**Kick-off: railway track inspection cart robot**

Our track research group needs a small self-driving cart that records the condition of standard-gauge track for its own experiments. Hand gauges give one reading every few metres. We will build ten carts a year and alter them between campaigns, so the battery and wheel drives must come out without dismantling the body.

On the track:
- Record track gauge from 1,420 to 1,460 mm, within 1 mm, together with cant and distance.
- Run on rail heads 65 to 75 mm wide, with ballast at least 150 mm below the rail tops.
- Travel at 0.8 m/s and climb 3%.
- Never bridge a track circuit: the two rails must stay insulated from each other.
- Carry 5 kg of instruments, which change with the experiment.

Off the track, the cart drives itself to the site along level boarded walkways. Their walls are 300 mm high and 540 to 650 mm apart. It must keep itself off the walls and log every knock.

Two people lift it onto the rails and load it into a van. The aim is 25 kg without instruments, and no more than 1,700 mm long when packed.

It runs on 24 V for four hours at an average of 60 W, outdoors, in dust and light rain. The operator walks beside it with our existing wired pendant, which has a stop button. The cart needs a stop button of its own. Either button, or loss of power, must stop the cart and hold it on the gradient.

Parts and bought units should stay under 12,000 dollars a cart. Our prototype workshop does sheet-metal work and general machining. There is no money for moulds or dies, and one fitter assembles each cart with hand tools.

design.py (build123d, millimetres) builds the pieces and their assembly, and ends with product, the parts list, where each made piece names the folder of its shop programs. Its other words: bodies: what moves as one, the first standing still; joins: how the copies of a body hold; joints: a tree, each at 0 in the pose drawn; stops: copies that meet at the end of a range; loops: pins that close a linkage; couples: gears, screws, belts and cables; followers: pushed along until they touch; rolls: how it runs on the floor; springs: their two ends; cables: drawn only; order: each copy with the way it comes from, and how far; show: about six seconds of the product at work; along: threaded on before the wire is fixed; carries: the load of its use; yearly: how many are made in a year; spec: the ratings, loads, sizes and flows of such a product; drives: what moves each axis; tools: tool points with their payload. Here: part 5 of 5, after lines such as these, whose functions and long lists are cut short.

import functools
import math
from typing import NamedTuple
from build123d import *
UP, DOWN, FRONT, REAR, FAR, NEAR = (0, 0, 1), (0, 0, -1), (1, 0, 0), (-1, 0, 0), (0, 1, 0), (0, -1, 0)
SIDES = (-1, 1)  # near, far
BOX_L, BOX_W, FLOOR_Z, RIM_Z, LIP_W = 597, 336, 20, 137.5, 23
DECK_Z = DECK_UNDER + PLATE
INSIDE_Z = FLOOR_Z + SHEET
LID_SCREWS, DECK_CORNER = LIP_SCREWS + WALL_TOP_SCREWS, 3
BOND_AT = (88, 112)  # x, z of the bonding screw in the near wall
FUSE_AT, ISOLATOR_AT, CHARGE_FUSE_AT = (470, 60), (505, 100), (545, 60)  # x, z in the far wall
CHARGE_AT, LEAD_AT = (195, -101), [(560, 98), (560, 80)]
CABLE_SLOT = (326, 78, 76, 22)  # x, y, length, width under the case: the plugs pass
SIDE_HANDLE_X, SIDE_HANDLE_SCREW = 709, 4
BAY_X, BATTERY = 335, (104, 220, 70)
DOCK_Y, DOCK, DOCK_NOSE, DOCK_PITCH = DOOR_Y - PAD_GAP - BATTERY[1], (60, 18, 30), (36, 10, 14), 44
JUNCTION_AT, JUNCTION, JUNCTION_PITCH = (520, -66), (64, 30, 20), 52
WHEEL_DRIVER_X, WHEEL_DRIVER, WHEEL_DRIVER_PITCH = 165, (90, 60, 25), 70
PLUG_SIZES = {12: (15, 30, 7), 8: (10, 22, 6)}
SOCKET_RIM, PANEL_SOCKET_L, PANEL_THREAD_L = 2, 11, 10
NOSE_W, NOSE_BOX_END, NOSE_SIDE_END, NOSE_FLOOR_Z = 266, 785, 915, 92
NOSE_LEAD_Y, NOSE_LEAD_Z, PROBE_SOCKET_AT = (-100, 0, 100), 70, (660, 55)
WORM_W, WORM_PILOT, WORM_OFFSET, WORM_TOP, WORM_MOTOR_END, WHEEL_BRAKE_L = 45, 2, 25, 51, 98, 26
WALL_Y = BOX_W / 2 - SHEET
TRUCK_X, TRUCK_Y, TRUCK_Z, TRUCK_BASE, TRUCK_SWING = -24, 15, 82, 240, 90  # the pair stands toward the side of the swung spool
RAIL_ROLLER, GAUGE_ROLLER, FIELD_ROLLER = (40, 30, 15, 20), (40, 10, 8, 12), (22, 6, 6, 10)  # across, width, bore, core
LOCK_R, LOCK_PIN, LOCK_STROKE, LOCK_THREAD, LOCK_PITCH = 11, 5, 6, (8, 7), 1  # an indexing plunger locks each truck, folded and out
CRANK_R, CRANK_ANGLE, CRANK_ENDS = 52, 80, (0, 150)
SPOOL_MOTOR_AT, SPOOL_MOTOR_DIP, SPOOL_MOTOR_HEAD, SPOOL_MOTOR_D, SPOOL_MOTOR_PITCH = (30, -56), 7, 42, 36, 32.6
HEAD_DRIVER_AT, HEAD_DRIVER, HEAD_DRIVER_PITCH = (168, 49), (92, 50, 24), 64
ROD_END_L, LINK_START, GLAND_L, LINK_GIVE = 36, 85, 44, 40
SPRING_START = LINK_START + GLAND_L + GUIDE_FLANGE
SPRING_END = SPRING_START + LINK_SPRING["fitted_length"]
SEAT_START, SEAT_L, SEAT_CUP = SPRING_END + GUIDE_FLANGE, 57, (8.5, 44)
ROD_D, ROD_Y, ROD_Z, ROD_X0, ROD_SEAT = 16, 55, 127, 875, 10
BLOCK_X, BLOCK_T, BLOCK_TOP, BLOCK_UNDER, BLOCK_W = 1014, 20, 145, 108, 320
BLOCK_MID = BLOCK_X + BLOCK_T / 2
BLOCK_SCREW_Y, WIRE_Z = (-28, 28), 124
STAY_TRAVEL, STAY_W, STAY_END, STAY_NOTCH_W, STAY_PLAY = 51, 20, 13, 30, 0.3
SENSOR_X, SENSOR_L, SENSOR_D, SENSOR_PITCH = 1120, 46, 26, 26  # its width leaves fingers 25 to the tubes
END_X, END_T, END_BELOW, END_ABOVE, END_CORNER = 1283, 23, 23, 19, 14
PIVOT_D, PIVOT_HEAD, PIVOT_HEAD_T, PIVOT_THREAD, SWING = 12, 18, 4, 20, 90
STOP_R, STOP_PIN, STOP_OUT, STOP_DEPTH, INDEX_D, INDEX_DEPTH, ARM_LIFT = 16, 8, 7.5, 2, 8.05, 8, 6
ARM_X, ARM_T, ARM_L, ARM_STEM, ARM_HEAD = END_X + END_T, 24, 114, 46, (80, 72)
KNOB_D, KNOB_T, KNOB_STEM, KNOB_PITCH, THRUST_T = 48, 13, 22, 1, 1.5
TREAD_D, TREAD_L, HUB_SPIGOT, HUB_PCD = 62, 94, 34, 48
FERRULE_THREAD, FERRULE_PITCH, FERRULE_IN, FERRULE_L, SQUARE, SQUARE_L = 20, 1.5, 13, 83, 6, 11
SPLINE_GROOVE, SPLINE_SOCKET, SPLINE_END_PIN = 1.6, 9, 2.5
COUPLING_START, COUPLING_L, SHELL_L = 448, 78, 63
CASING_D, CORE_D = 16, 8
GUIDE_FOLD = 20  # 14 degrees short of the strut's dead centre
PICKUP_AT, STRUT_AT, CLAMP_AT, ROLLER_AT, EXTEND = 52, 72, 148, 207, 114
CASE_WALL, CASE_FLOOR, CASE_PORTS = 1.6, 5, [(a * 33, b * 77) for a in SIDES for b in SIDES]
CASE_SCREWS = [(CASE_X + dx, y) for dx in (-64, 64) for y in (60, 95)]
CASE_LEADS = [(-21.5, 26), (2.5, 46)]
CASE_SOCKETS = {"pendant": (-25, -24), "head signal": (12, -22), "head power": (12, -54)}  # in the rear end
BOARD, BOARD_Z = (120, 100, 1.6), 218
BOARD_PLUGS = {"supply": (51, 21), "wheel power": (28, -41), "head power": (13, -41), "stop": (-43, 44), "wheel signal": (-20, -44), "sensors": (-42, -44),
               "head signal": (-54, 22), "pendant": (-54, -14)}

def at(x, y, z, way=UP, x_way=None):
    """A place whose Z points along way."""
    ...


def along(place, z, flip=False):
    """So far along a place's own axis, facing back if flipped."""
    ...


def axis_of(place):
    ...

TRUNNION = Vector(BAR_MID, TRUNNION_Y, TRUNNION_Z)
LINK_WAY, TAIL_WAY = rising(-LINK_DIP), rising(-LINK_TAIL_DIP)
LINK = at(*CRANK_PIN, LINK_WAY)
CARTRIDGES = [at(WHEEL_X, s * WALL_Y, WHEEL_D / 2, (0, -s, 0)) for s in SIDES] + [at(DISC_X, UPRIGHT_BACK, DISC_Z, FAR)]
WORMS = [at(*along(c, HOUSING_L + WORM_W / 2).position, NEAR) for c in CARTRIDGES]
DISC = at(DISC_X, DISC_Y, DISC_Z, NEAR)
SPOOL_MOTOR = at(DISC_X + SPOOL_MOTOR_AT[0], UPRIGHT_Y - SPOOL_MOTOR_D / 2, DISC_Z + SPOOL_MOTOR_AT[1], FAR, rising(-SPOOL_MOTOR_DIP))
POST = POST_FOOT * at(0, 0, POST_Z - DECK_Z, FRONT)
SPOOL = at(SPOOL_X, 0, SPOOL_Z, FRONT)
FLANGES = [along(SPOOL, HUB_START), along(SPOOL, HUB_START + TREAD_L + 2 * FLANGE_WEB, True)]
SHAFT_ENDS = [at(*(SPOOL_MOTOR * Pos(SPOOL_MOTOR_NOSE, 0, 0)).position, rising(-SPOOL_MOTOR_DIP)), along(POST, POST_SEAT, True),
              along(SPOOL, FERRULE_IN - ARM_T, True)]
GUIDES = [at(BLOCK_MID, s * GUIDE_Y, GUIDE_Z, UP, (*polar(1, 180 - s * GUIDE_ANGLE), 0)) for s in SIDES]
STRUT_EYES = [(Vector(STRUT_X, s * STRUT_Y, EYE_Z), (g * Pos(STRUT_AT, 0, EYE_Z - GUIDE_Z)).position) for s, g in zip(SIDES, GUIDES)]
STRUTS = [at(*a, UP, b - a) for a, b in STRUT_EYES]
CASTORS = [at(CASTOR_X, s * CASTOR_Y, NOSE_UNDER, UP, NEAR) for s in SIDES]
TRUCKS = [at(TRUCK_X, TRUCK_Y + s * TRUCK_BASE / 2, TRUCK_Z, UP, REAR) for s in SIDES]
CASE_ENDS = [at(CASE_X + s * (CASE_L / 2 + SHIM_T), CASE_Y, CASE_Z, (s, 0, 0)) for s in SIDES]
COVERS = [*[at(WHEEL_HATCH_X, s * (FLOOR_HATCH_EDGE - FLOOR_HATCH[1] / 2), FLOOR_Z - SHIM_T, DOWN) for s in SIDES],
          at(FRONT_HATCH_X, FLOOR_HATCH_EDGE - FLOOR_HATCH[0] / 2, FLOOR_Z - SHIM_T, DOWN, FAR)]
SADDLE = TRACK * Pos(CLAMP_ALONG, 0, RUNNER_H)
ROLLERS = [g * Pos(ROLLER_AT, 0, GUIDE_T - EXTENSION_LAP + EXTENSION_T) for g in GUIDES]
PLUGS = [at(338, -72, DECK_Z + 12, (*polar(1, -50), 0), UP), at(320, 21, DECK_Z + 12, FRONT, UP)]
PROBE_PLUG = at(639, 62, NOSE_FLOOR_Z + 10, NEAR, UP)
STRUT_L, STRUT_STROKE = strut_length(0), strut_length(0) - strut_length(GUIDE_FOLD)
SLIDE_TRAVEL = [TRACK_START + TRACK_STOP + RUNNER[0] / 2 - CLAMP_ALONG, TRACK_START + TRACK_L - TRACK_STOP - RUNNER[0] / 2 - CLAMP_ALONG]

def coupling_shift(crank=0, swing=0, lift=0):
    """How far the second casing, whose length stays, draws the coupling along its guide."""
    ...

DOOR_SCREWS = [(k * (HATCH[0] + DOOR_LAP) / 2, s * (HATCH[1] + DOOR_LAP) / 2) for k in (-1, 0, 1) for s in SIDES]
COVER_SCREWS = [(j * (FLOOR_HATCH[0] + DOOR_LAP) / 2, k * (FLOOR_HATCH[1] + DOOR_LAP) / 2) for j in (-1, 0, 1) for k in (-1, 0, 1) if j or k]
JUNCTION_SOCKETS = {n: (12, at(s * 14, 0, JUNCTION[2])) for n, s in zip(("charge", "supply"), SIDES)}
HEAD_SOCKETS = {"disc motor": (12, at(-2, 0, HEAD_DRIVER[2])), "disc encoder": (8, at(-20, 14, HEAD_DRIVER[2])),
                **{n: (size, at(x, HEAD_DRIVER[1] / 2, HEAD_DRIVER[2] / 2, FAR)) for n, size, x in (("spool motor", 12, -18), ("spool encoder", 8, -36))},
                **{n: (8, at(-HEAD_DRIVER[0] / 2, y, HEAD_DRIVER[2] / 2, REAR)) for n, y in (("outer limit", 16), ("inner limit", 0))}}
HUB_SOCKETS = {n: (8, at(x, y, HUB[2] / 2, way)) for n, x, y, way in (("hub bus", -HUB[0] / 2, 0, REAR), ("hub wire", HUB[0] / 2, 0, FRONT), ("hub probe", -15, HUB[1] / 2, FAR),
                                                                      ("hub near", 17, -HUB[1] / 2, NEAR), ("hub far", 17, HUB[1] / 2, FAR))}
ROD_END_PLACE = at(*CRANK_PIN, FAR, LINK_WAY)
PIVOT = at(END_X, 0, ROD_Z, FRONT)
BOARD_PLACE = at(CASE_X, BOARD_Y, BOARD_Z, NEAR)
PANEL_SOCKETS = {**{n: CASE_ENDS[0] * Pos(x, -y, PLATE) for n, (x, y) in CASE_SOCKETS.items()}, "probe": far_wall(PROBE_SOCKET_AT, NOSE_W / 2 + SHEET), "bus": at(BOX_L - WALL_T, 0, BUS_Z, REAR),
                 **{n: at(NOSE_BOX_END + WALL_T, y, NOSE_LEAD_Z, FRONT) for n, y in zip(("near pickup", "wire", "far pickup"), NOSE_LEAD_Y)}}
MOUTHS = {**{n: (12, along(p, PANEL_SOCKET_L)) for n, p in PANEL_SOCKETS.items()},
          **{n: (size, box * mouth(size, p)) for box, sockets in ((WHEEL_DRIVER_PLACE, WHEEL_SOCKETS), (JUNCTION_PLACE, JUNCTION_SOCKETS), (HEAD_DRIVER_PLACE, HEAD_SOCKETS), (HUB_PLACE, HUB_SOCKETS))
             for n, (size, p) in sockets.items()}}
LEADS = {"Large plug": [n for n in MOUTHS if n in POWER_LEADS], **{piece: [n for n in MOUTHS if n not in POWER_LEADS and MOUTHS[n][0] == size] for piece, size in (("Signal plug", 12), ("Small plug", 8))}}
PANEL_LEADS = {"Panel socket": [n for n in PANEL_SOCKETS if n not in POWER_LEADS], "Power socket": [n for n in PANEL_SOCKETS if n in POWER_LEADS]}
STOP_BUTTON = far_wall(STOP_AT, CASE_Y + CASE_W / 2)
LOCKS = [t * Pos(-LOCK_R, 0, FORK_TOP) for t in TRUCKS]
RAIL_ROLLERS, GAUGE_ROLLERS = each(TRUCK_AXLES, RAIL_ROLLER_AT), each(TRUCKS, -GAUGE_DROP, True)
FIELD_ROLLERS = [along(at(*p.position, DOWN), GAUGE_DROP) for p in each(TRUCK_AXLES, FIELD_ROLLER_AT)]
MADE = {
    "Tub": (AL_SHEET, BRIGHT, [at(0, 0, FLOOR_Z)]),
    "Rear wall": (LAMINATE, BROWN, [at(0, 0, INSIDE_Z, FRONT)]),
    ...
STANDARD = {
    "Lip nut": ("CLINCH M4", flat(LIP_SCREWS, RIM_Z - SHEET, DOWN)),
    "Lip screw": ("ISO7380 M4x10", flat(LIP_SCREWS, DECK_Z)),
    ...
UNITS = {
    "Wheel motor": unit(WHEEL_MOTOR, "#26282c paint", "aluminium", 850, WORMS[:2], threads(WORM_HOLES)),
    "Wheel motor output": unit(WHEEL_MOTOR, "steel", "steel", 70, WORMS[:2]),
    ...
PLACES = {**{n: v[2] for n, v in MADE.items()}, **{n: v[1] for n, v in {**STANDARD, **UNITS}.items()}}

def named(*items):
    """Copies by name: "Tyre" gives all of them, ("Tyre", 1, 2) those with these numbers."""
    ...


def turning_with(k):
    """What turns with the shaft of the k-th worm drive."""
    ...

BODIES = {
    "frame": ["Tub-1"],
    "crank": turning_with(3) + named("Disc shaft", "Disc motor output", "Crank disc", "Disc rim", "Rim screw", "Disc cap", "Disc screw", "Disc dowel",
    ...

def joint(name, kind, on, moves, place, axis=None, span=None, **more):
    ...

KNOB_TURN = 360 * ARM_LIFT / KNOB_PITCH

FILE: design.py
JOINTS = [
    joint("crank", "hinge", "frame", "crank", DISC, FAR, (CRANK_ANGLE - CRANK_ENDS[1], CRANK_ANGLE - CRANK_ENDS[0])),
    joint("rod end", "hinge", "crank", "rod end", ROD_END_PLACE),
    joint("link pull", "slide", "rod end", "rear spring guide", LINK, LINK_WAY, (0, LINK_GIVE)),
    joint("link spring", "slide", "rear spring guide", "link", LINK, -LINK_WAY, (0, LINK_GIVE)),
    joint("spring guide", "slide", "link", "front spring guide", along(LINK, SEAT_START), -LINK_WAY, (0, LINK_GIVE)),
    joint("outrigger", "slide", "frame", "outrigger", at(BLOCK_MID, 0, ROD_Z, FRONT), span=(-STAY_TRAVEL, STAY_TRAVEL)),
    joint("knob", "screw", "outrigger", "knob", along(PIVOT, END_T + ARM_T), span=(0, KNOB_TURN), pitch=KNOB_PITCH),
    joint("end arm", "turn-slide", "outrigger", "end arm", along(PIVOT, END_T), range={"slide": [0, ARM_LIFT], "turn": [-SWING, 0]},
          after={"knob": KNOB_TURN, "end arm.slide": ARM_LIFT}, holds_by=["Stop dowel-1", "End bar-1"]),
    joint("spool", "hinge", "end arm", "spool", SPOOL),
    joint("spool motor", "hinge", "frame", "spool motor", SHAFT_ENDS[0]),
    joint("spindle", "hinge", "frame", "spindle", POST),
    joint("coupling", "slide", "frame", "coupling", SADDLE, axis_of(POST), SLIDE_TRAVEL, holds_by="load"),  # the second casing pushes and pulls it
    joint("spline", "hinge", "coupling", "spline", along(POST, COUPLING_START)),
    joint("casing swivel", "hinge", "coupling", "casing swivel", along(POST, COUPLING_START + SHELL_L), holds_by="load"),  # the second casing turns it with the arm
]
LOOPS = [{"between": ["link", "outrigger"], "at": list(TRUNNION), "axis": list(FAR)}]
STOPS = [*[{"joint": "end arm.turn", "at": a, "between": ["Stop dowel-1", "End bar-1"]} for a in (0, -SWING)],
         *[{"joint": "outrigger", "at": s * STAY_TRAVEL, "between": ["Sensor tray-1", "Shoulder screw-1"]} for s in SIDES],
         *[{"joint": "coupling", "at": a, "between": ["Guide runner-1", "Guide track-1"]} for a in SLIDE_TRAVEL], {"joint": "knob", "at": KNOB_TURN, "between": ["Clamp knob-1", "Knob washer-1"]}]
# Wheels and spool have spring brakes, which close without power: the cart is then lifted by its rear handle and wheeled on the castors. The crank's worm locks itself
DRIVES = [{"joint": "crank", "by": ["Disc motor-1", "Disc motor output-1"], "rated": 12, "peak": 15, "speed": 60},
          {"joint": "spool", "by": ["Spool motor-1", "Spool motor output-1"], "rated": 2, "peak": 5, "speed": 1800, "brake": True}]
for k, side in ((1, "near"), (2, "far")):
    guide, strut, castor, truck = GUIDES[k - 1], STRUTS[k - 1], CASTORS[k - 1], TRUCKS[k - 1]
    BODIES |= {
        f"{side} wheel": turning_with(k) + named(*[(n, k) for n in ("Wheel axle", "Wheel motor output", "Tyre", "Wheel rim")], ("Wheel bolt", *range(6 * k - 5, 6 * k + 1))),
        f"{side} castor": named(("Castor fork", k)),
        f"{side} castor wheel": named(("Castor wheel", 2 * k - 1)),
        f"{side} twin wheel": named(("Castor wheel", 2 * k)),
        f"{side} guide arm": named(*[(n, k) for n in ("Guide arm", "Arm bush", "Arm pickup", "Extension washer", "Extension screw")], *[(n, k + 2) for n in ("Strut stud", "Stud washer", "Stud nut")]),
        f"{side} extension": named(*[(n, k) for n in ("Arm extension", "Roller core", "Roller screw")]),
        f"{side} roller": named(("Roller hub", k), ("Roller tyre", k)),
        f"{side} strut": named(("Strut tube", k)),
        f"{side} strut rod": named(*[(n, k) for n in ("Strut rod", "Strut sleeve", "Strut eye")]),
        f"{side} truck lock": named(("Truck lock pin", k)),
        f"{side} truck": named(*[(n, k) for n in ("Truck axle", "Rail roller core", "Rail roller ring", "Field roller spacer", "Field roller core", "Field roller screw")]),
        **{f"{side} {n.lower()} roller": named((f"{n} roller tyre", k)) for n in ("Rail", "Gauge", "Field")},
    }
    JOINTS += [
        joint(f"{side} wheel", "hinge", "frame", f"{side} wheel", CARTRIDGES[k - 1], FAR),
        joint(f"{side} castor", "hinge", "frame", f"{side} castor", castor),
        *[joint(f"{side} {n}", "hinge", f"{side} castor", f"{side} {n}", PLACES["Castor wheel"][2 * k - back]) for n, back in (("castor wheel", 2), ("twin wheel", 1))],
        joint(f"{side} guide arm", "hinge", "frame", f"{side} guide arm", guide, (0, 0, SIDES[k - 1]), (0, GUIDE_FOLD)),
        joint(f"{side} extension", "slide", f"{side} guide arm", f"{side} extension", guide, Plane(guide).x_dir, (0, EXTEND), holds_by=named(("Extension washer", k), ("Arm extension", k))),
        joint(f"{side} roller", "hinge", f"{side} extension", f"{side} roller", ROLLERS[k - 1]),
        joint(f"{side} strut", "hinge", "frame", f"{side} strut", strut),
        joint(f"{side} strut rod", "slide", f"{side} strut", f"{side} strut rod", strut, Plane(strut).x_dir, (-STRUT_STROKE, 0)),
        joint(f"{side} truck lock", "slide", "frame", f"{side} truck lock", LOCKS[k - 1], UP, (0, LOCK_STROKE)),
        joint(f"{side} truck", "hinge", "frame", f"{side} truck", truck, (0, 0, -SIDES[k - 1]), (0, TRUCK_SWING), after={f"{side} truck lock": LOCK_STROKE},
              holds_by=named(("Truck lock pin", k), ("Truck axle", k))),
        joint(f"{side} rail roller", "hinge", f"{side} truck", f"{side} rail roller", RAIL_ROLLERS[k - 1], -axis_of(RAIL_ROLLERS[k - 1])),
        joint(f"{side} gauge roller", "hinge", "frame", f"{side} gauge roller", GAUGE_ROLLERS[k - 1]),
        joint(f"{side} field roller", "hinge", f"{side} truck", f"{side} field roller", FIELD_ROLLERS[k - 1]),
    ]
    LOOPS.append({"between": [f"{side} strut rod", f"{side} guide arm"], "at": list(STRUT_EYES[k - 1][1]), "axis": list(UP)})
    STOPS += [{"joint": f"{side} guide arm", "at": a, "between": named((n, k), ("Strut tube", k))} for a, n in ((0, "Strut rod"), (GUIDE_FOLD, "Strut sleeve"))]
    STOPS += [{"joint": f"{side} extension", "at": a, "between": named(("Extension screw", k), ("Arm extension", k))} for a in (0, EXTEND)]
    STOPS += [{"joint": f"{side} truck", "at": a, "between": named(("Truck axle", k), ("Truck fork", k))} for a in (0, TRUCK_SWING)]
    DRIVES.append({"joint": f"{side} wheel", "by": named(("Wheel motor", k), ("Wheel motor output", k)), "rated": 2, "peak": 3.3, "speed": 900, "brake": True})  # peak at the driver's limit of 5 A


def joined(how, first, second):
    """Each copy of first with its share of the copies of second."""
    a, b = named(first), named(second)
    return [[n, b[k * len(b) // len(a)], how] for k, n in enumerate(a)]


JOINS = [
    *joined("press", "Lip nut", "Tub"), *joined("press", "Door nut", "Tub"), *joined("press", "Cover nut", "Tub"),
    *joined("press", ("Head nut", 3, 4), "Deck"), *joined("press", "Standoff", "Board carrier"),
    *joined("press", ("Head nut", 1, 2), "Head web"), *joined("press", "Web nut", "Head web"),
    *joined("weld", "Head band", "Head upright"),  # TIG, stitched round the outside
    *joined("press", "Shaft seal", "Bearing housing"), *joined("press", "V-ring", "Spool axle"),
    *joined("press", "Rod wiper", ("Guide tube", 1, 2, 1, 2)), *joined("press", "Arm bush", "Guide arm"),
    *joined("glue", "Guide tube", "Cross block"), *joined("glue", "Strut sleeve", "Strut rod"),  # retaining compound; the tubes cure with the rods in them
    *joined("glue", "Rear wall", "Tub"), *joined("glue", "Front wall", "Tub"), *joined("glue", "Corner cleat", "Tub"), *joined("glue", ("Bearing housing", 1, 2), "Tub"),  # adhesive sealant
    *joined("press", "Pivot pin", "End bar"), *joined("press", "Pivot bush", "End arm"), *joined("press", "Stop dowel", "End arm"), *joined("press", "Disc dowel", "Disc shaft"),
    *joined("press", "Head dowel", "Head foot"), *joined("press", "Post pin", "Shaft post"), *joined("press", "Block sleeve", "Cross block"),
    *joined("press", "Link pin", "Link tube"), *joined("press", "Spline pin", "Spindle"), *joined("press", "Spline end pin", "Coupling spindle"), *joined("clamp", "Coupling cap", "Brass coupling"),
    *joined("glue", "Balance weight", ("Spool flange", 1)), *joined("glue", ("Strap pad", 1, 2), "Battery strap"), *joined("glue", ("Strap pad", 3), "Battery door"),
    *joined("press", "Kingpin", "Truck fork"), *joined("press", "Fork pin", "Truck fork"),
    *joined("rests", "Deck plug", "Deck"), *joined("rests", "Probe plug", "Nose floor"),
]


def cable(d, finish, *corners, bend=0):
    """A cable round its corners, each a point or (body, point), with bends of 4 diameters or more where there is room."""
    spots = [(c[0], Vector(c[1])) if isinstance(c[0], str) else ("frame", Vector(c)) for c in corners]
    legs = [b - a for (_, a), (_, b) in zip(spots, spots[1:])]
    through = [[spots[0][0], list(spots[0][1]), list(legs[0].normalized())]]
    for k, (body, p) in enumerate(spots[1:-1]):
        a, b = legs[k], legs[k + 1]
        room = min(a.length * (0.48 if k else 0.96), b.length * (0.48 if k + 2 < len(legs) else 0.96))
        cut = min(max(bend, 4 * d) * math.tan(math.radians(a.get_angle(b)) / 2), room)
        through += [[body, list(p + way.normalized() * (s * cut)), list(way.normalized())] for s, way in ((-1, a), (1, b))]
    return {"d": d, "finish": finish, "through": through + [[spots[-1][0], list(spots[-1][1]), list(legs[-1].normalized())]]}


def shaft_line(d, finish, *points):
    """A flexible shaft through (body, place, distance along it, direction)."""
    return {"d": d, "finish": finish, "through": [[body, list(along(place, z).position), list(axis_of(place) * way)] for body, place, z, way in points]}


def terminal(name, out=0, shift=0):
    """A point over one of the board's terminals."""
    return tuple((BOARD_PLACE * Pos(BOARD_PLUGS[name][0], BOARD_PLUGS[name][1] + shift, BOARD[2] + out)).position)


def lead_hole(k, out):
    return tuple((CASE_ENDS[1] * Pos(*CASE_LEADS[k], out)).position)


def down_from(name):
    """From a terminal down through the slot under the case."""
    x, _, top = terminal(name)
    return terminal(name), (x, CABLE_SLOT[1], top), (x, CABLE_SLOT[1], UNDER_DECK)


def spot(place, x=0, y=0, z=0):
    return tuple((place * Pos(x, y, z)).position)


def into_plug(name, run, shift=0):
    """The last straight run of a lead, and its end in the plug."""
    size, place = MOUTHS[name]
    return spot(place, shift, z=PLUG_SIZES[size][1] + run), spot(place, shift, z=PLUG_SIZES[size][1])


def out_of_socket(name, run):
    """The start of the lead behind a panel socket."""
    return spot(PANEL_SOCKETS[name], z=-PANEL_THREAD_L), spot(PANEL_SOCKETS[name], z=-PANEL_THREAD_L - run)

YELLOW, RED, WHITE, AMBER, RUBBER = "#e8b81c plastic", "#d02828 plastic", "#e8e4dc plastic", "#c87820 plastic", "black rubber"
UNDER_DECK, DRIVER_SIDE, FUSE_END = 124, HEAD_DRIVER_AT[1] + HEAD_DRIVER[1] / 2, BOX_W / 2 - 37
POLE_X, POLE_Y, (MINUS_Z, CHARGE_Z, PLUS_Z) = BAY_X + DOCK[0] / 2, DOCK_Y - DOCK[1] / 2, (52, 60, 68)
JUNCTION_SIDE, JUNCTION_Z = JUNCTION_AT[1] + JUNCTION[1] / 2, INSIDE_Z + JUNCTION[2] / 2
SWITCHES, PICKUPS, LOW_LEAD = PLACES["Limit switch"], PLACES["Arm pickup"], spot(PANEL_SOCKETS["head power"])

# Rails: 24 V, 15 A from the pack's own 20 A fuse through dock, 15 A fuse, isolator and junction block to the board. Switched 24 V, 15 A from the board's two relays in series to both drivers;
#   wheels and spool never run together. 24 V, 250 mA behind its own fuse to the pendant and the relay coils.
#   5 V, 1 A from the board's converter to the controller, its log memory, the drivers' logic, the encoders and the sensor hub.
# Stop: each button has two contacts. One channel lies in the coils' plus and one in their minus, the case's button nearest the coils; the controller compares the two. Either opens both relays,
#   and all three brakes close. A short in the pendant's cable bridges one channel at most, or blows the fuse.
# Wheel motors (5 A peak each) and their brakes (0.3 A): wheel driver, 4 cores each on an L-coded M12. Their encoders: wheel driver, 4 cores each on an M8.
# Disc motor (3 A peak): head driver, black cable, L-coded M12. Its encoder and thermal contact: white cable, 6 cores on an M8.
# Spool motor (9 A peak) and its brake (0.3 A): head driver, 4 cores on an L-coded M12. Its encoder: 4 cores on an M8. Both limit switches: head driver, 3 cores each on an M8.
# Drivers to the board: power on L-coded M12; signals, 9 cores from the wheels and 11 from the head, on A-coded M12.
# Draw-wire sensor, both arm pickups and the probe plug: sensor hub, which holds the inclinometer; one bus cable to the board, with a loop in the nose that lets its tub hang 300 below.
# Pendant plug, 10 cores: supply, both stop channels, and the board's RS-422 port, which takes the commands and gives out the readings.
# Charging plug: junction block, 5 A fuse, the pack's charge contact behind its diode. The box is bonded to minus at the wheel driver.
# On the track the swung spool drives on one rail and the trucks roll on the other; the tyres serve only off the track.
# Gauge: the crank runs 20 past the point where the inner wear ring meets one rail and the gauge rollers the other. The link spring then presses both with 90 N;
#   the draw wire reads the gauge, and its difference from the disc's encoder proves the contact.
CABLES = [
    shaft_line(CASING_D, YELLOW, ("frame", SHAFT_ENDS[0], FERRULE_L, 1), ("frame", SHAFT_ENDS[1], FERRULE_L, -1)),
    shaft_line(CORE_D, "steel", ("spool motor", SHAFT_ENDS[0], 15, 1), ("frame", SHAFT_ENDS[0], FERRULE_L, 1), ("frame", SHAFT_ENDS[1], FERRULE_L, -1), ("spindle", SHAFT_ENDS[1], 15, -1)),
    shaft_line(CASING_D, YELLOW, ("casing swivel", POST, COUPLING_START + COUPLING_L, 1), ("end arm", SHAFT_ENDS[2], FERRULE_IN + 4, -1)),
    shaft_line(CORE_D, "steel", ("spline", POST, COUPLING_START + 30, 1), ("casing swivel", POST, COUPLING_START + COUPLING_L, 1), ("end arm", SHAFT_ENDS[2], FERRULE_IN + 4, -1), ("spool", SHAFT_ENDS[2], 15, -1)),
    cable(3.5, RED, (POLE_X, POLE_Y, PLUS_Z), (FUSE_AT[0] - 3, POLE_Y, PLUS_Z), (FUSE_AT[0] - 3, 85, PLUS_Z), (FUSE_AT[0] - 3, 110, FUSE_AT[1]), (FUSE_AT[0] - 3, FUSE_END, FUSE_AT[1])),
    cable(3.5, RED, (FUSE_AT[0] + 3, FUSE_END, FUSE_AT[1]), (FUSE_AT[0] + 3, 112, FUSE_AT[1]), (ISOLATOR_AT[0] - 7, 118, ISOLATOR_AT[1]), (ISOLATOR_AT[0] - 7, WALL_Y - 26, ISOLATOR_AT[1])),
    cable(3.5, RED, (ISOLATOR_AT[0] + 7, WALL_Y - 26, ISOLATOR_AT[1]), (ISOLATOR_AT[0] + 7, -32, ISOLATOR_AT[1]), (ISOLATOR_AT[0] + 7, -32, JUNCTION_Z), (ISOLATOR_AT[0] + 7, JUNCTION_SIDE, JUNCTION_Z)),
    cable(3.5, RUBBER, (POLE_X, POLE_Y, MINUS_Z), (448, POLE_Y, MINUS_Z), (470, POLE_Y, JUNCTION_Z), (JUNCTION_AT[0] - JUNCTION[0] / 2, POLE_Y, JUNCTION_Z)),
    cable(2.5, AMBER, (CHARGE_FUSE_AT[0] - 3, JUNCTION_SIDE, JUNCTION_Z), (CHARGE_FUSE_AT[0] - 3, -36, JUNCTION_Z), (CHARGE_FUSE_AT[0] - 3, -36, 84), (CHARGE_FUSE_AT[0] - 3, 85, 84),
          (CHARGE_FUSE_AT[0] - 3, 112, CHARGE_FUSE_AT[1]), (CHARGE_FUSE_AT[0] - 3, FUSE_END, CHARGE_FUSE_AT[1])),
    cable(2.5, AMBER, (CHARGE_FUSE_AT[0] + 3, FUSE_END, CHARGE_Z), (CHARGE_FUSE_AT[0] + 3, 45, CHARGE_Z), (450, 45, CHARGE_Z), (450, POLE_Y, CHARGE_Z), (POLE_X, POLE_Y, CHARGE_Z)),
    cable(3.5, RED, *into_plug("supply", 24, -2)[::-1], (*LEAD_AT[0], 104), (*LEAD_AT[0], 162), (505, 84, 148), (474, 66, 178),
          lead_hole(0, 32), lead_hole(0, -16), terminal("supply", 38, -2.5), terminal("supply", 12, -2.5)),
    cable(3.5, RUBBER, *into_plug("supply", 40, 2)[::-1], (*LEAD_AT[1], 120), (*LEAD_AT[1], 172), (505, 104, 158), (474, 98, 195),
          lead_hole(1, 30), lead_hole(1, -22), terminal("supply", 29, 2.5), terminal("supply", 12, 2.5)),
    cable(5, RUBBER, *down_from("wheel power"), (315, 20, UNDER_DECK), (255, -14, UNDER_DECK), *into_plug("wheel power", 39)),
    cable(4.5, RUBBER, *down_from("wheel signal"), (255, 14, UNDER_DECK), *into_plug("wheel signal", 39)),
    cable(3.5, RUBBER, terminal("stop"), terminal("stop", 42), spot(STOP_BUTTON, z=-68), spot(STOP_BUTTON, z=-48)),
    cable(4.5, RUBBER, *down_from("sensors"), (325, 104, UNDER_DECK), (455, 104, UNDER_DECK), *into_plug("bus", 55)),
    cable(4, RUBBER, *out_of_socket("bus", 20), (614, -116, 62), (690, -116, 50), (690, -62, 34), (614, -62, 34), *into_plug("hub bus", 17)),
    *[cable(5, RUBBER, spot(w, WORM_MOTOR_END + WHEEL_BRAKE_L, WORM_OFFSET), spot(w, WORM_MOTOR_END + WHEEL_BRAKE_L + 25, WORM_OFFSET), (195, s * 58, 110), *into_plug(f"{side} motor", 25))
      for s, side, w in zip(SIDES, ("near", "far"), WORMS)],
    *[cable(3, RUBBER, *[spot(w, WORM_MOTOR_END + WHEEL_BRAKE_L + run, WORM_OFFSET + 11) for run in (0, 13)], (183, s * 75, 124), *into_plug(f"{side} encoder", 48))
      for s, side, w in zip(SIDES, ("near", "far"), WORMS)],
    cable(5, RUBBER, terminal("head power"), terminal("head power", 30), (305, 66, 188), *out_of_socket("head power", 14)[::-1]),
    cable(4, RUBBER, terminal("head signal"), terminal("head signal", 30), (268, 66, 212), *out_of_socket("head signal", 13.5)[::-1]),
    cable(4, RUBBER, terminal("pendant"), *out_of_socket("pendant", 23)[::-1]),
    cable(5, RUBBER, (181, DRIVER_SIDE, LOW_LEAD[2]), *into_plug("head power", 22)),
    cable(4.5, RUBBER, (166, DRIVER_SIDE, LOW_LEAD[2]), (166, *LOW_LEAD[1:]), *into_plug("head signal", 37)),
    cable(7, RUBBER, spot(WORMS[2], WORM_MOTOR_END, WORM_OFFSET - 4), (140, 98, 284), *into_plug("disc motor", 28), bend=45),
    cable(4, WHITE, spot(WORMS[2], WORM_MOTOR_END, WORM_OFFSET + 9, 6), (122, 90, 297), *into_plug("disc encoder", 40), bend=45),
    cable(6, RUBBER, spot(SPOOL_MOTOR, SPOOL_MOTOR_D / 2, 0, 128), spot(SPOOL_MOTOR, 50, 0, 128), *into_plug("spool motor", 28)),
    cable(3, RUBBER, spot(SPOOL_MOTOR, SPOOL_MOTOR_D / 2, 0, 119), spot(SPOOL_MOTOR, 50, 0, 119), *into_plug("spool encoder", 27)),
    cable(3, RUBBER, spot(SWITCHES[0], z=30), spot(SWITCHES[0], z=43), (74, 66, 228), *into_plug("outer limit", 19)),
    cable(3, RUBBER, spot(SWITCHES[1], z=30), spot(SWITCHES[1], z=43), (-52, 66, 205), (-40, 24, 176), (-40, 24, 140), (-17, HEAD_DRIVER_AT[1], 140), *into_plug("inner limit", 110)),
    cable(5, RUBBER, spot(PLUGS[1]), (282, 21, DECK_Z + 12), (236, 26, 196), (181, 19, 203), *into_plug("pendant", 22)),
    cable(6, RUBBER, spot(PLUGS[0]), spot(PLUGS[0], 4, 0, -22), (272, -78, 215), (*CHARGE_AT, 212), (*CHARGE_AT, 96), (450, CHARGE_AT[1], 112), *into_plug("charge", 36), bend=32),
    cable(4, WHITE, spot(PROBE_PLUG), spot(PROBE_PLUG, z=-32), (650, 108, 158), (PROBE_SOCKET_AT[0], 185, 150), *into_plug("probe", 20)),
    cable(4, RUBBER, *out_of_socket("probe", 25), *into_plug("hub probe", 16)),
    cable(4, RUBBER, *[("outrigger", (SENSOR_X + x, y, z)) for x, y, z in ((10, 0, WIRE_Z + SENSOR_D / 2), (10, 0, 160), (0, 16, 212))], (1046, 20, 212), (1046, 20, NOSE_LEAD_Z),
          *into_plug("wire", 150), bend=26),
    cable(3, RUBBER, *out_of_socket("wire", 11), *into_plug("hub wire", 10)),
    *[cable(3, RUBBER, (f"{side} guide arm", spot(p, z=12)), (f"{side} guide arm", spot(p, z=55)), (915, s * 168, 105), (880, s * 160, NOSE_LEAD_Z), *into_plug(f"{side} pickup", 14), bend=25)
      for s, side, p in zip(SIDES, ("near", "far"), PICKUPS)],
    *[cable(3, RUBBER, *out_of_socket(f"{side} pickup", 25), *into_plug(f"hub {side}", 25)) for side in ("near", "far")],
    cable(2.5, "#3f9a3a plastic", (BOND_AT[0], 8 - BOX_W / 2, BOND_AT[1]), (BOND_AT[0], -140, BOND_AT[1]), (222, -140, BOND_AT[1]), (222, -140, 34), (222, -20, 34),
          (WHEEL_DRIVER_X + WHEEL_DRIVER[0] / 2, -20, 34)),
    cable(0.8, "steel", ("outrigger", (SENSOR_X - 8, 0, WIRE_Z)), (BLOCK_X + BLOCK_T + 2.2, 0, WIRE_Z)),
]


def put(*items, way=None, travel=30, **more):
    """One step of the assembly; the way in is the first copy's own axis, unless it is given."""
    names = named(*items)
    piece, _, number = names[0].rpartition("-")
    return [{"put": names, **(more if "path" in more or "in_place" in more else {"from": list(way or axis_of(PLACES[piece][int(number) - 1])), "travel": travel, **more})}]


def drive_in(name, *numbers, travel=30, back=False):
    """Screws, nuts and bushes, each along its own axis; those that share a way go in one step."""
    ways = {}
    for k in numbers or range(1, len(PLACES[name]) + 1):
        ways.setdefault(tuple(round(v * (-1 if back else 1), 6) for v in axis_of(PLACES[name][k - 1])), []).append(k)
    return [step for way, ks in ways.items() for step in put((name, *ks), way=way, travel=travel)]


def group(name, steps, way, travel):
    return [{"group": name, "steps": steps}, {"put": [f"@{name}"], "from": list(way), "travel": travel}]


def first(*items):
    return [{"put": named(*items)}]


def plug_in(*leads, **way):
    """The plugs of these leads, each into its socket."""
    return [step for n in leads for piece, its in LEADS.items() if n in its for step in put((piece, its.index(n) + 1), travel=12, **way)]


def through_hatch(*leads, out=10, aside=0):
    """Plugs in the box come up through a floor hatch, and across to their sockets."""
    return [step for n in leads for step in plug_in(n, path=[list(axis_of(MOUTHS[n][1]) * out), *([[0, aside, 0]] if aside else []), [0, 0, -100]])]


def sockets(*leads):
    return [step for n in leads for piece, its in PANEL_LEADS.items() if n in its for step in put((piece, its.index(n) + 1), travel=15)]


def cartridge(k, motor, number):
    """Seal, bearings and spacer go into the housing, and the gearmotor's pilot closes it."""
    return [*first(("Bearing housing", k)), *drive_in("Shaft seal", k, back=True), *put(("Drive bearing outer", 2 * k - 1), ("Drive bearing inner", 2 * k - 1), travel=40), *put(("Bearing spacer", k)),
            *put(("Drive bearing outer", 2 * k), ("Drive bearing inner", 2 * k)), *put((motor, number), (f"{motor} output", number), way=axis_of(CARTRIDGES[k - 1]), travel=10)]


def keyed(k):
    return [*put(("Drive key", k), travel=32), *put(("Shaft end washer", k), travel=10), *put(("Shaft end screw", k), travel=20)]


def wheel_drive(k):
    inward = axis_of(CARTRIDGES[k - 1])
    return [{"group": f"wheel drive {k}", "steps": cartridge(k, "Wheel motor", k)}, {"put": [f"@wheel drive {k}"], "path": [list(inward * 30), [0, 0, 130]]},
            *drive_in("Wheel drive screw", *range(4 * k - 3, 4 * k + 1), travel=50), *put(("Wheel axle", k), way=-inward, travel=95), *keyed(k),
            *put(("Wheel rim", k), ("Tyre", k)), *drive_in("Wheel bolt", *range(6 * k - 5, 6 * k + 1))]


def faced_flange(k):
    return group(f"flange {k}", [*first(("Spool flange", k)), *put(("Wear ring", k)), *put(("Ring screw", *range(4 * k - 3, 4 * k + 1)))], -axis_of(FLANGES[k - 1]), 30)


def guide_arm(k):
    arm = [*first(("Guide arm", k)), *drive_in("Arm bush", k, back=True), *put(("Arm pickup", k)), *put(("Strut stud", k + 2)), *put(("Arm extension", k)), *put(("Extension washer", k)),
           *put(("Extension screw", k)), *put(("Roller core", k), ("Roller hub", k), ("Roller tyre", k)), *put(("Roller screw", k), travel=40)]
    way = Plane(STRUTS[k - 1]).x_dir
    strut = [*first(("Strut tube", k), ("Strut rod", k)), *put(("Strut sleeve", k), way=way, travel=60), *put(("Strut eye", k), way=way)]
    return [*put(("Arm post", k)), *put(("Arm post screw", k), travel=50), *put(("Strut stud", k)), *group(f"strut {k}", strut, UP, 30), *put(("Stud washer", k)), *put(("Stud nut", k)),
            *group(f"guide arm {k}", arm, UP, 70), *put(("Arm washer", k)), *put(("Arm screw", k)), *put(("Stud washer", k + 2), travel=14), *put(("Stud nut", k + 2), travel=12)]


def rail_truck(k):
    def roller(name, travel=30):
        return put((f"{name} roller core", k), (f"{name} roller tyre", k), travel=travel)

    steps = [*first(("Truck fork", k)), *put(("Fork pin", 2 * k - 1, 2 * k)), *put(("Truck axle", k), way=REAR, travel=40), *put(("Kingpin", k), way=DOWN, travel=40),
             *put(("Truck lock", k), ("Truck lock pin", k)), *roller("Gauge"), *put(("Kingpin clip", k), way=FRONT), *roller("Rail", 80), *put(("Rail roller ring", k), travel=50),
             *put(("Field roller spacer", k)), *roller("Field"), *put(("Field roller screw", k), travel=50)]
    return group(f"truck {k}", steps, REAR, 30)


JACK_WAY = axis_of(POST)
CROSS_BLOCK = [*first("Cross block"), *drive_in("Block sleeve", travel=10), *put("Guide tube", travel=90), *put(("Slide bearing", 1, 2), way=REAR, travel=45), *put(("Slide bearing", 3, 4), travel=45),
               *drive_in("Rod wiper", travel=10), *put("Wire anchor")]
NOSE_TUB = [*first("Nose tub"), *put("Sensor hub", travel=130), *drive_in("Hub screw"), *sockets("probe"), *put(("Socket nut", 4)), *put("Nose wall", way=FRONT, travel=140),
            *drive_in("Nose wall screw"), *sockets("near pickup", "wire", "far pickup"), *plug_in(*HUB_SOCKETS)]
# The bus lead is plugged into the hub while the tub still hangs below the nose
NOSE = [*first("Front wall"), *sockets("bus"), *put("Corner cleat", way=REAR), *drive_in("Cleat screw"), *put("Nose sill", way=FRONT), *drive_in("Sill screw"), *put("Nose floor", way=FRONT),
        *drive_in("Nose floor screw"), *group("cross block", CROSS_BLOCK, UP, 40), *drive_in("Block screw"), *put("Stringer", way=UP), *drive_in("Stringer screw"), *group("nose tub", NOSE_TUB, DOWN, 130),
        *drive_in("Sill foot screw"), *drive_in("Side screw"), *put("Side handle"), *drive_in("Side handle screw"),
        *[s for k in (1, 2) for s in put(("Castor stem", k), ("Castor fork", k), ("Castor wheel", 2 * k - 1, 2 * k), way=DOWN)], *put("Castor washer"), *put("Castor nut")]
SHIM_NUMBERS = iter(range(1, len(PLACES["Gasket shim"]) + 1))
LID_SHIMS, CASE_SHIMS, END_SHIMS, DOOR_SHIMS, COVER_SHIMS = [[next(SHIM_NUMBERS) for _ in spots] for spots in (LID_SCREWS, CASE_SCREWS, 2 * CASE_PORTS, DOOR_SCREWS, len(COVERS) * COVER_SCREWS)]
# The case is wired on the bench while its ends are off; its three leads for the box hang out of the slot with their plugs on
CASE = [*first("Equipment case"), *put("Stop button", travel=55), *put("Stop button nut", path=[[0, -48, 0], [-75, 0, 0]]),
        *group("board", [*first("Board carrier"), *drive_in("Standoff", back=True), *put("Control board"), *drive_in("Board screw")], FRONT, 180),
        *drive_in("End gasket"), *drive_in("Gasket shim", *END_SHIMS), *put("Case end"), *group("case back", [*first("Case back"), *sockets(*CASE_SOCKETS), *drive_in("Socket nut", 1, 2, 3)], REAR, 30),
        *drive_in("Case end screw"), *put(("Grommet", 1, 2))]
SHAFT_POST = [*first("Shaft post"), *put("Post pin", way=DOWN), *put(("Post bearing outer", 2), ("Post bearing inner", 2), way=-JACK_WAY, travel=35), *put("Spindle spacer", way=-JACK_WAY),
              *put(("Post bearing outer", 1), ("Post bearing inner", 1), way=-JACK_WAY), *put("Spindle", travel=35), *put("Spindle circlip", way=-JACK_WAY, travel=20)]
DECK = [*first("Deck"), *drive_in("Head nut", 3, 4), *put("Gland"), *put("Gland nut"), *put(("Grommet", 3, 4)), *put("Deck handle"), *drive_in("Deck handle screw"),
        *put("Case gasket"), *put(("Gasket shim", *CASE_SHIMS)), *group("case", CASE, UP, 30), *drive_in("Case screw"), *group("shaft post", SHAFT_POST, UP, 30), *drive_in("Post screw")]
TRAY = [*first("Battery tray"), *put("Battery dock"), *drive_in("Dock screw"),
        *[s for k in (1, 2) for s in group(f"strap {k}", [*first(("Battery strap", k)), *put(("Strap pad", k))], UP, 100)], *drive_in("Strap screw"), *drive_in("Strap nut")]
WEB = [*first("Head web"), *drive_in("Head nut", 1, 2), *drive_in("Web nut")]
HEAD = [*first("Head upright"), *put("Head band"), *put("Head base", way=DOWN), *drive_in("Upright screw"), *put("Head driver"), *drive_in("Head driver screw")]
SPOOL_WHEEL = [*first("Spool hub"), *faced_flange(1), *faced_flange(2), *drive_in("Flange screw"), *put("Balance weight")]
SPOOL_HEAD = [*first("Spool housing"), *put(("Spool bearing outer", 2), ("Spool bearing inner", 2), way=REAR, travel=55), *put("Axle spacer", way=REAR, travel=45),
              *put(("Spool bearing outer", 1), ("Spool bearing inner", 1), way=REAR), *put("Spool axle", travel=80), *put("Locknut", way=REAR), *put("V-ring", travel=60), *put("Spool key", way=FAR)]
OUTRIGGER = [*first("End bar"), *put("Pivot pin", way=REAR, travel=75), *put("Guide rod", way=REAR), *put("Rod screw", travel=35), *put("Rod stud", travel=45), *put("Rod washer"), *put("Dome nut"),
             *put("Carriage bar", way=REAR, travel=320), *drive_in("Rod set screw"), *put("Casing rest"), *put("Thumb screw"),
             *group("sensor tray", [*first("Sensor tray"), *put("Wire sensor", "Wire sensor nose"), *drive_in("Sensor screw")], DOWN, 50), *drive_in("Tray screw"),
             *group("end arm", [*first("End arm"), *put("Pivot bush"), *put("Stop dowel", way=REAR), *group("spool head", SPOOL_HEAD, FRONT, 30), *drive_in("Housing screw", travel=35),
                                *put("Short ferrule", ("Core end", 3))], FRONT, 50), *put("Thrust washer"), *put("Clamp knob", travel=40), *put("Knob washer"), *put("Knob screw"),
             *group("spool", SPOOL_WHEEL, FRONT, 60), *put("Axle washer", travel=70), *put("Axle screw", travel=85)]
LINK_CARTRIDGE = [*first("Link stem"), *put(("Spring guide", 2), way=-LINK_WAY, travel=160), *put("Link spring", way=-LINK_WAY, travel=150), *put(("Spring guide", 1), way=-LINK_WAY, travel=65),
                  *put("Link plunger", way=-LINK_WAY)]
LINK_ROD = [*first("Link tube"), *put("Spring seat", way=-LINK_WAY, travel=250), *put("Link pin"), *group("link cartridge", LINK_CARTRIDGE, -LINK_WAY, 195),
            *put("Link gland", way=-LINK_WAY, travel=115), *put("Jam nut", way=-LINK_WAY), *put("Rod end", "Rod end ball", way=-LINK_WAY),
            *put("Trunnion", way=TAIL_WAY, travel=125), *put("Trunnion screw"), *put("Link tip", travel=35)]
CRANK = [*first("Crank disc"), *put("Disc rim", way=FAR), *drive_in("Rim screw"), *put("Crank pin"), *put("Crank pin screw"), *group("link", LINK_ROD, FAR, 30), *put("Crank nut")]
ORDER = [
    *first("Tub"), *drive_in("Lip nut", travel=6), *drive_in("Door nut", travel=6), *drive_in("Cover nut", travel=6), *put("Bonding screw"), *put("Bonding nut"), *wheel_drive(1), *wheel_drive(2),
    *put("Wheel driver", travel=130), *drive_in("Wheel driver screw"), *put("Junction block", travel=130), *drive_in("Junction screw"), *group("head web", WEB, UP, 130), *drive_in("Web screw"),
    *put("Fuse holder", "Charge fuse holder", travel=45), *put("Isolator", way=NEAR), *drive_in("Panel nut", travel=45),
    *put("Tray spacer", travel=130), {"group": "battery tray", "steps": TRAY}, {"put": ["@battery tray"], "path": [[0, 0, 4], [0, -25, 0], [0, 0, 110]]}, *put("Pillar", travel=110), *drive_in("Pillar screw", travel=40),
    *group("rear wall", [*first("Rear wall"), *rail_truck(1), *rail_truck(2), *drive_in("Fork screw"), *put("Rear handle"), *drive_in("Rear handle screw")], REAR, 30),
    *group("nose", NOSE, FRONT, 40), *drive_in("Floor screw"),
    *put("Lid gasket"), *put(("Gasket shim", *LID_SHIMS)), *group("deck", DECK, UP, 40),
    *drive_in("Lip screw"), *drive_in("Lid screw"), *drive_in("Rail screw"), *drive_in("Rail end screw"), *put("Strut bracket"), *drive_in("Bracket screw"), *put("Hanger washer", travel=190), *drive_in("Hanger screw", travel=200),
    *through_hatch("wheel power", "near motor", "near encoder", aside=-48), *through_hatch("wheel signal", "far motor", "far encoder", *JUNCTION_SOCKETS, aside=48), *through_hatch("bus", out=25),
    *put("Cover gasket"), *put(("Gasket shim", *COVER_SHIMS)), *put("Floor cover"), *drive_in("Cover screw"),
    *put("Probe plug", way=UP, travel=60), *put("Deck plug", way=UP, travel=190), *plug_in("probe", "near pickup", "wire", "far pickup"),
    *[s for k in (1, 2) for s in group(f"head foot {k}", [*first(("Head foot", k)), *put(("Head dowel", 2 * k - 1, 2 * k))], UP, 30)], *group("head", HEAD, UP, 30),
    *put(("Head screw", 1), path=[[0, 0, 37], [0, -150, 0]]), *put(("Head screw", 2, 3, 4), travel=180), *put("Head grip"), *put("Limit switch"), *put("Switch nut"),
    *put("Spool motor", "Spool motor output", way=NEAR, travel=170), *drive_in("Spool motor screw"),
    *put("Ferrule", ("Core end", 2), travel=16), *put("Motor ferrule", ("Core end", 1)), *put("Ferrule screw"),
    *group("disc drive", cartridge(3, "Disc motor", 1), FAR, 30), *drive_in("Disc drive screw", travel=60), *plug_in(*HEAD_SOCKETS, *CASE_SOCKETS),
    *group("disc shaft", [*first("Disc shaft"), *put("Disc dowel")], NEAR, 135), *keyed(3),
    *put("Guide bearer", way=UP), *put("Bearer screw"), *put("Guide track", "Guide runner"), *drive_in("Track screw"), *put("Coupling saddle"), *drive_in("Runner screw"),
    *put("Spline sleeve", "Spline bar"), *put("Spline pin"), *put("Brass coupling", "Coupling swivel", "Coupling spindle", path=[list(JACK_WAY * (SPLINE_SOCKET + 1)), [0, 0, 50]]), *put("Spline end pin"),
    *put("Coupling cap", way=axis_of(SADDLE)), *drive_in("Cap screw"),
    *group("outrigger", OUTRIGGER, FRONT, 260), *put("Shoulder screw"), *group("crank", CRANK, NEAR, 50), *put("Disc cap"), *put("Disc screw"), *put("Trunnion clip", way=DOWN),
    *guide_arm(1), *guide_arm(2),
    *put("Battery", way=FAR, travel=230), *put("Door gasket"), *put(("Gasket shim", *DOOR_SHIMS)), *group("battery door", [*first("Battery door"), *put(("Strap pad", 3))], FAR, 30), *drive_in("Door screw"),
]


def both(name, value):
    return {f"{side} {name}": value for side in ("near", "far")}


SPOOL_RUN = 1080
product = {
    "name": "Railway track inspection cart robot",
    "yearly": 10,
    "pieces": {**{n: {"folder": n.lower().replace(" ", "_"), "material": v[0], "finish": v[1], **({"threads": v[3]} if v[3:] else {})} for n, v in MADE.items()},
               **{n: {"bought": v[0], "finish": v[2] if v[2:] else "stainless steel"} for n, v in STANDARD.items()}, **{n: v[0] for n, v in UNITS.items()}},
    "bodies": BODIES,
    "joins": JOINS,
    "joints": JOINTS,
    "loops": LOOPS,
    "stops": STOPS,
    "couples": [{"follows": "spline", "drive": "spool", "ratio": 1, "cable": True},
                {"follows": "spindle", "drive": "spline", "ratio": 1, "between": ["Spline sleeve-1", "Spline bar-1"]},  # two rows of balls in the bar's grooves
                {"follows": "spool motor", "drive": "spindle", "ratio": 1, "cable": True}],
    # The link spring holds its guides against plunger and gland, stem and seat, until the outrigger is pushed or pulled with more than 60 N
    "followers": [{"joint": "link pull", "between": ["Spring guide-1", "Link plunger-1"], "toward": -1},
                  {"joint": "link spring", "between": ["Link gland-1", "Spring guide-1"], "toward": -1},
                  {"joint": "spring guide", "between": ["Spring guide-2", "Link stem-1"], "toward": -1}],
    "springs": [{"copy": "Link spring-1", "from": ["rear spring guide", spot(LINK, z=SPRING_START)], "to": ["front spring guide", spot(LINK, z=SPRING_END)]}],
    "drives": DRIVES,
    "tools": [{"on": "Nose floor-1", "at": [SIDE_HANDLE_X, 0, NOSE_FLOOR_Z], "payload_kg": 5}],
    "rolls": {"along": list(FRONT), "wheels": [["near wheel", "Tyre-1"], ["far wheel", "Tyre-2"]]},
    "carries": [{"on": ["Nose floor-1"], "newtons": 50}],
    "cables": CABLES,
    "order": ORDER,
    "show": [{"move": {"near castor": -90, "far castor": -90, "near guide arm": 18, "far guide arm": 18}, "seconds": 0.6},
             {"move": {"roll": 300, **{f"{side} {n} wheel": 520 for side in ("near", "far") for n in ("castor", "twin")}, "crank": -60, "coupling": coupling_shift(-60)}, "seconds": 1.2},
             {"move": {"knob": KNOB_TURN, "end arm.slide": ARM_LIFT, "coupling": coupling_shift(-60, 0, ARM_LIFT), "near guide arm": 0, "far guide arm": 0, **both("truck lock", LOCK_STROKE)}, "seconds": 0.6},
             {"move": {"end arm.turn": -SWING, "casing swivel": -SWING, "coupling": coupling_shift(-60, SWING, ARM_LIFT), **both("truck", TRUCK_SWING)}, "seconds": 0.9},
             {"move": {"knob": 0, "end arm.slide": 0, "coupling": coupling_shift(-60, SWING), **both("truck lock", 0)}, "seconds": 0.6},
             {"move": {"crank": 78, "coupling": coupling_shift(78, SWING)}, "seconds": 1.3},
             {"move": {"spool": SPOOL_RUN, **both("rail roller", SPOOL_RUN * TREAD_D / RAIL_ROLLER[0]), **both("gauge roller", SPOOL_RUN * TREAD_D / GAUGE_ROLLER[0])}, "seconds": 1.3, "steady": True}],
    "spec": {"grams": 25000,
             "size": [1700, None, None], "volts": 24, "watts": 60, "run_hours": 4,
             "work": [{"drive": "crank", "by": "motor", "out": "outrigger", "travel": 100, "newtons": 60, "rated": 1000 * DRIVES[0]["rated"]}],
             "loads": [{"on": "Spool hub-1", "newtons": 150, "way": list(UP)},  # half the cart's weight, with the spool resting on a rail
                       {"on": "Rail roller tyre-1", "newtons": 160, "way": list(UP)}]},  # the near truck carries most of the rest
}
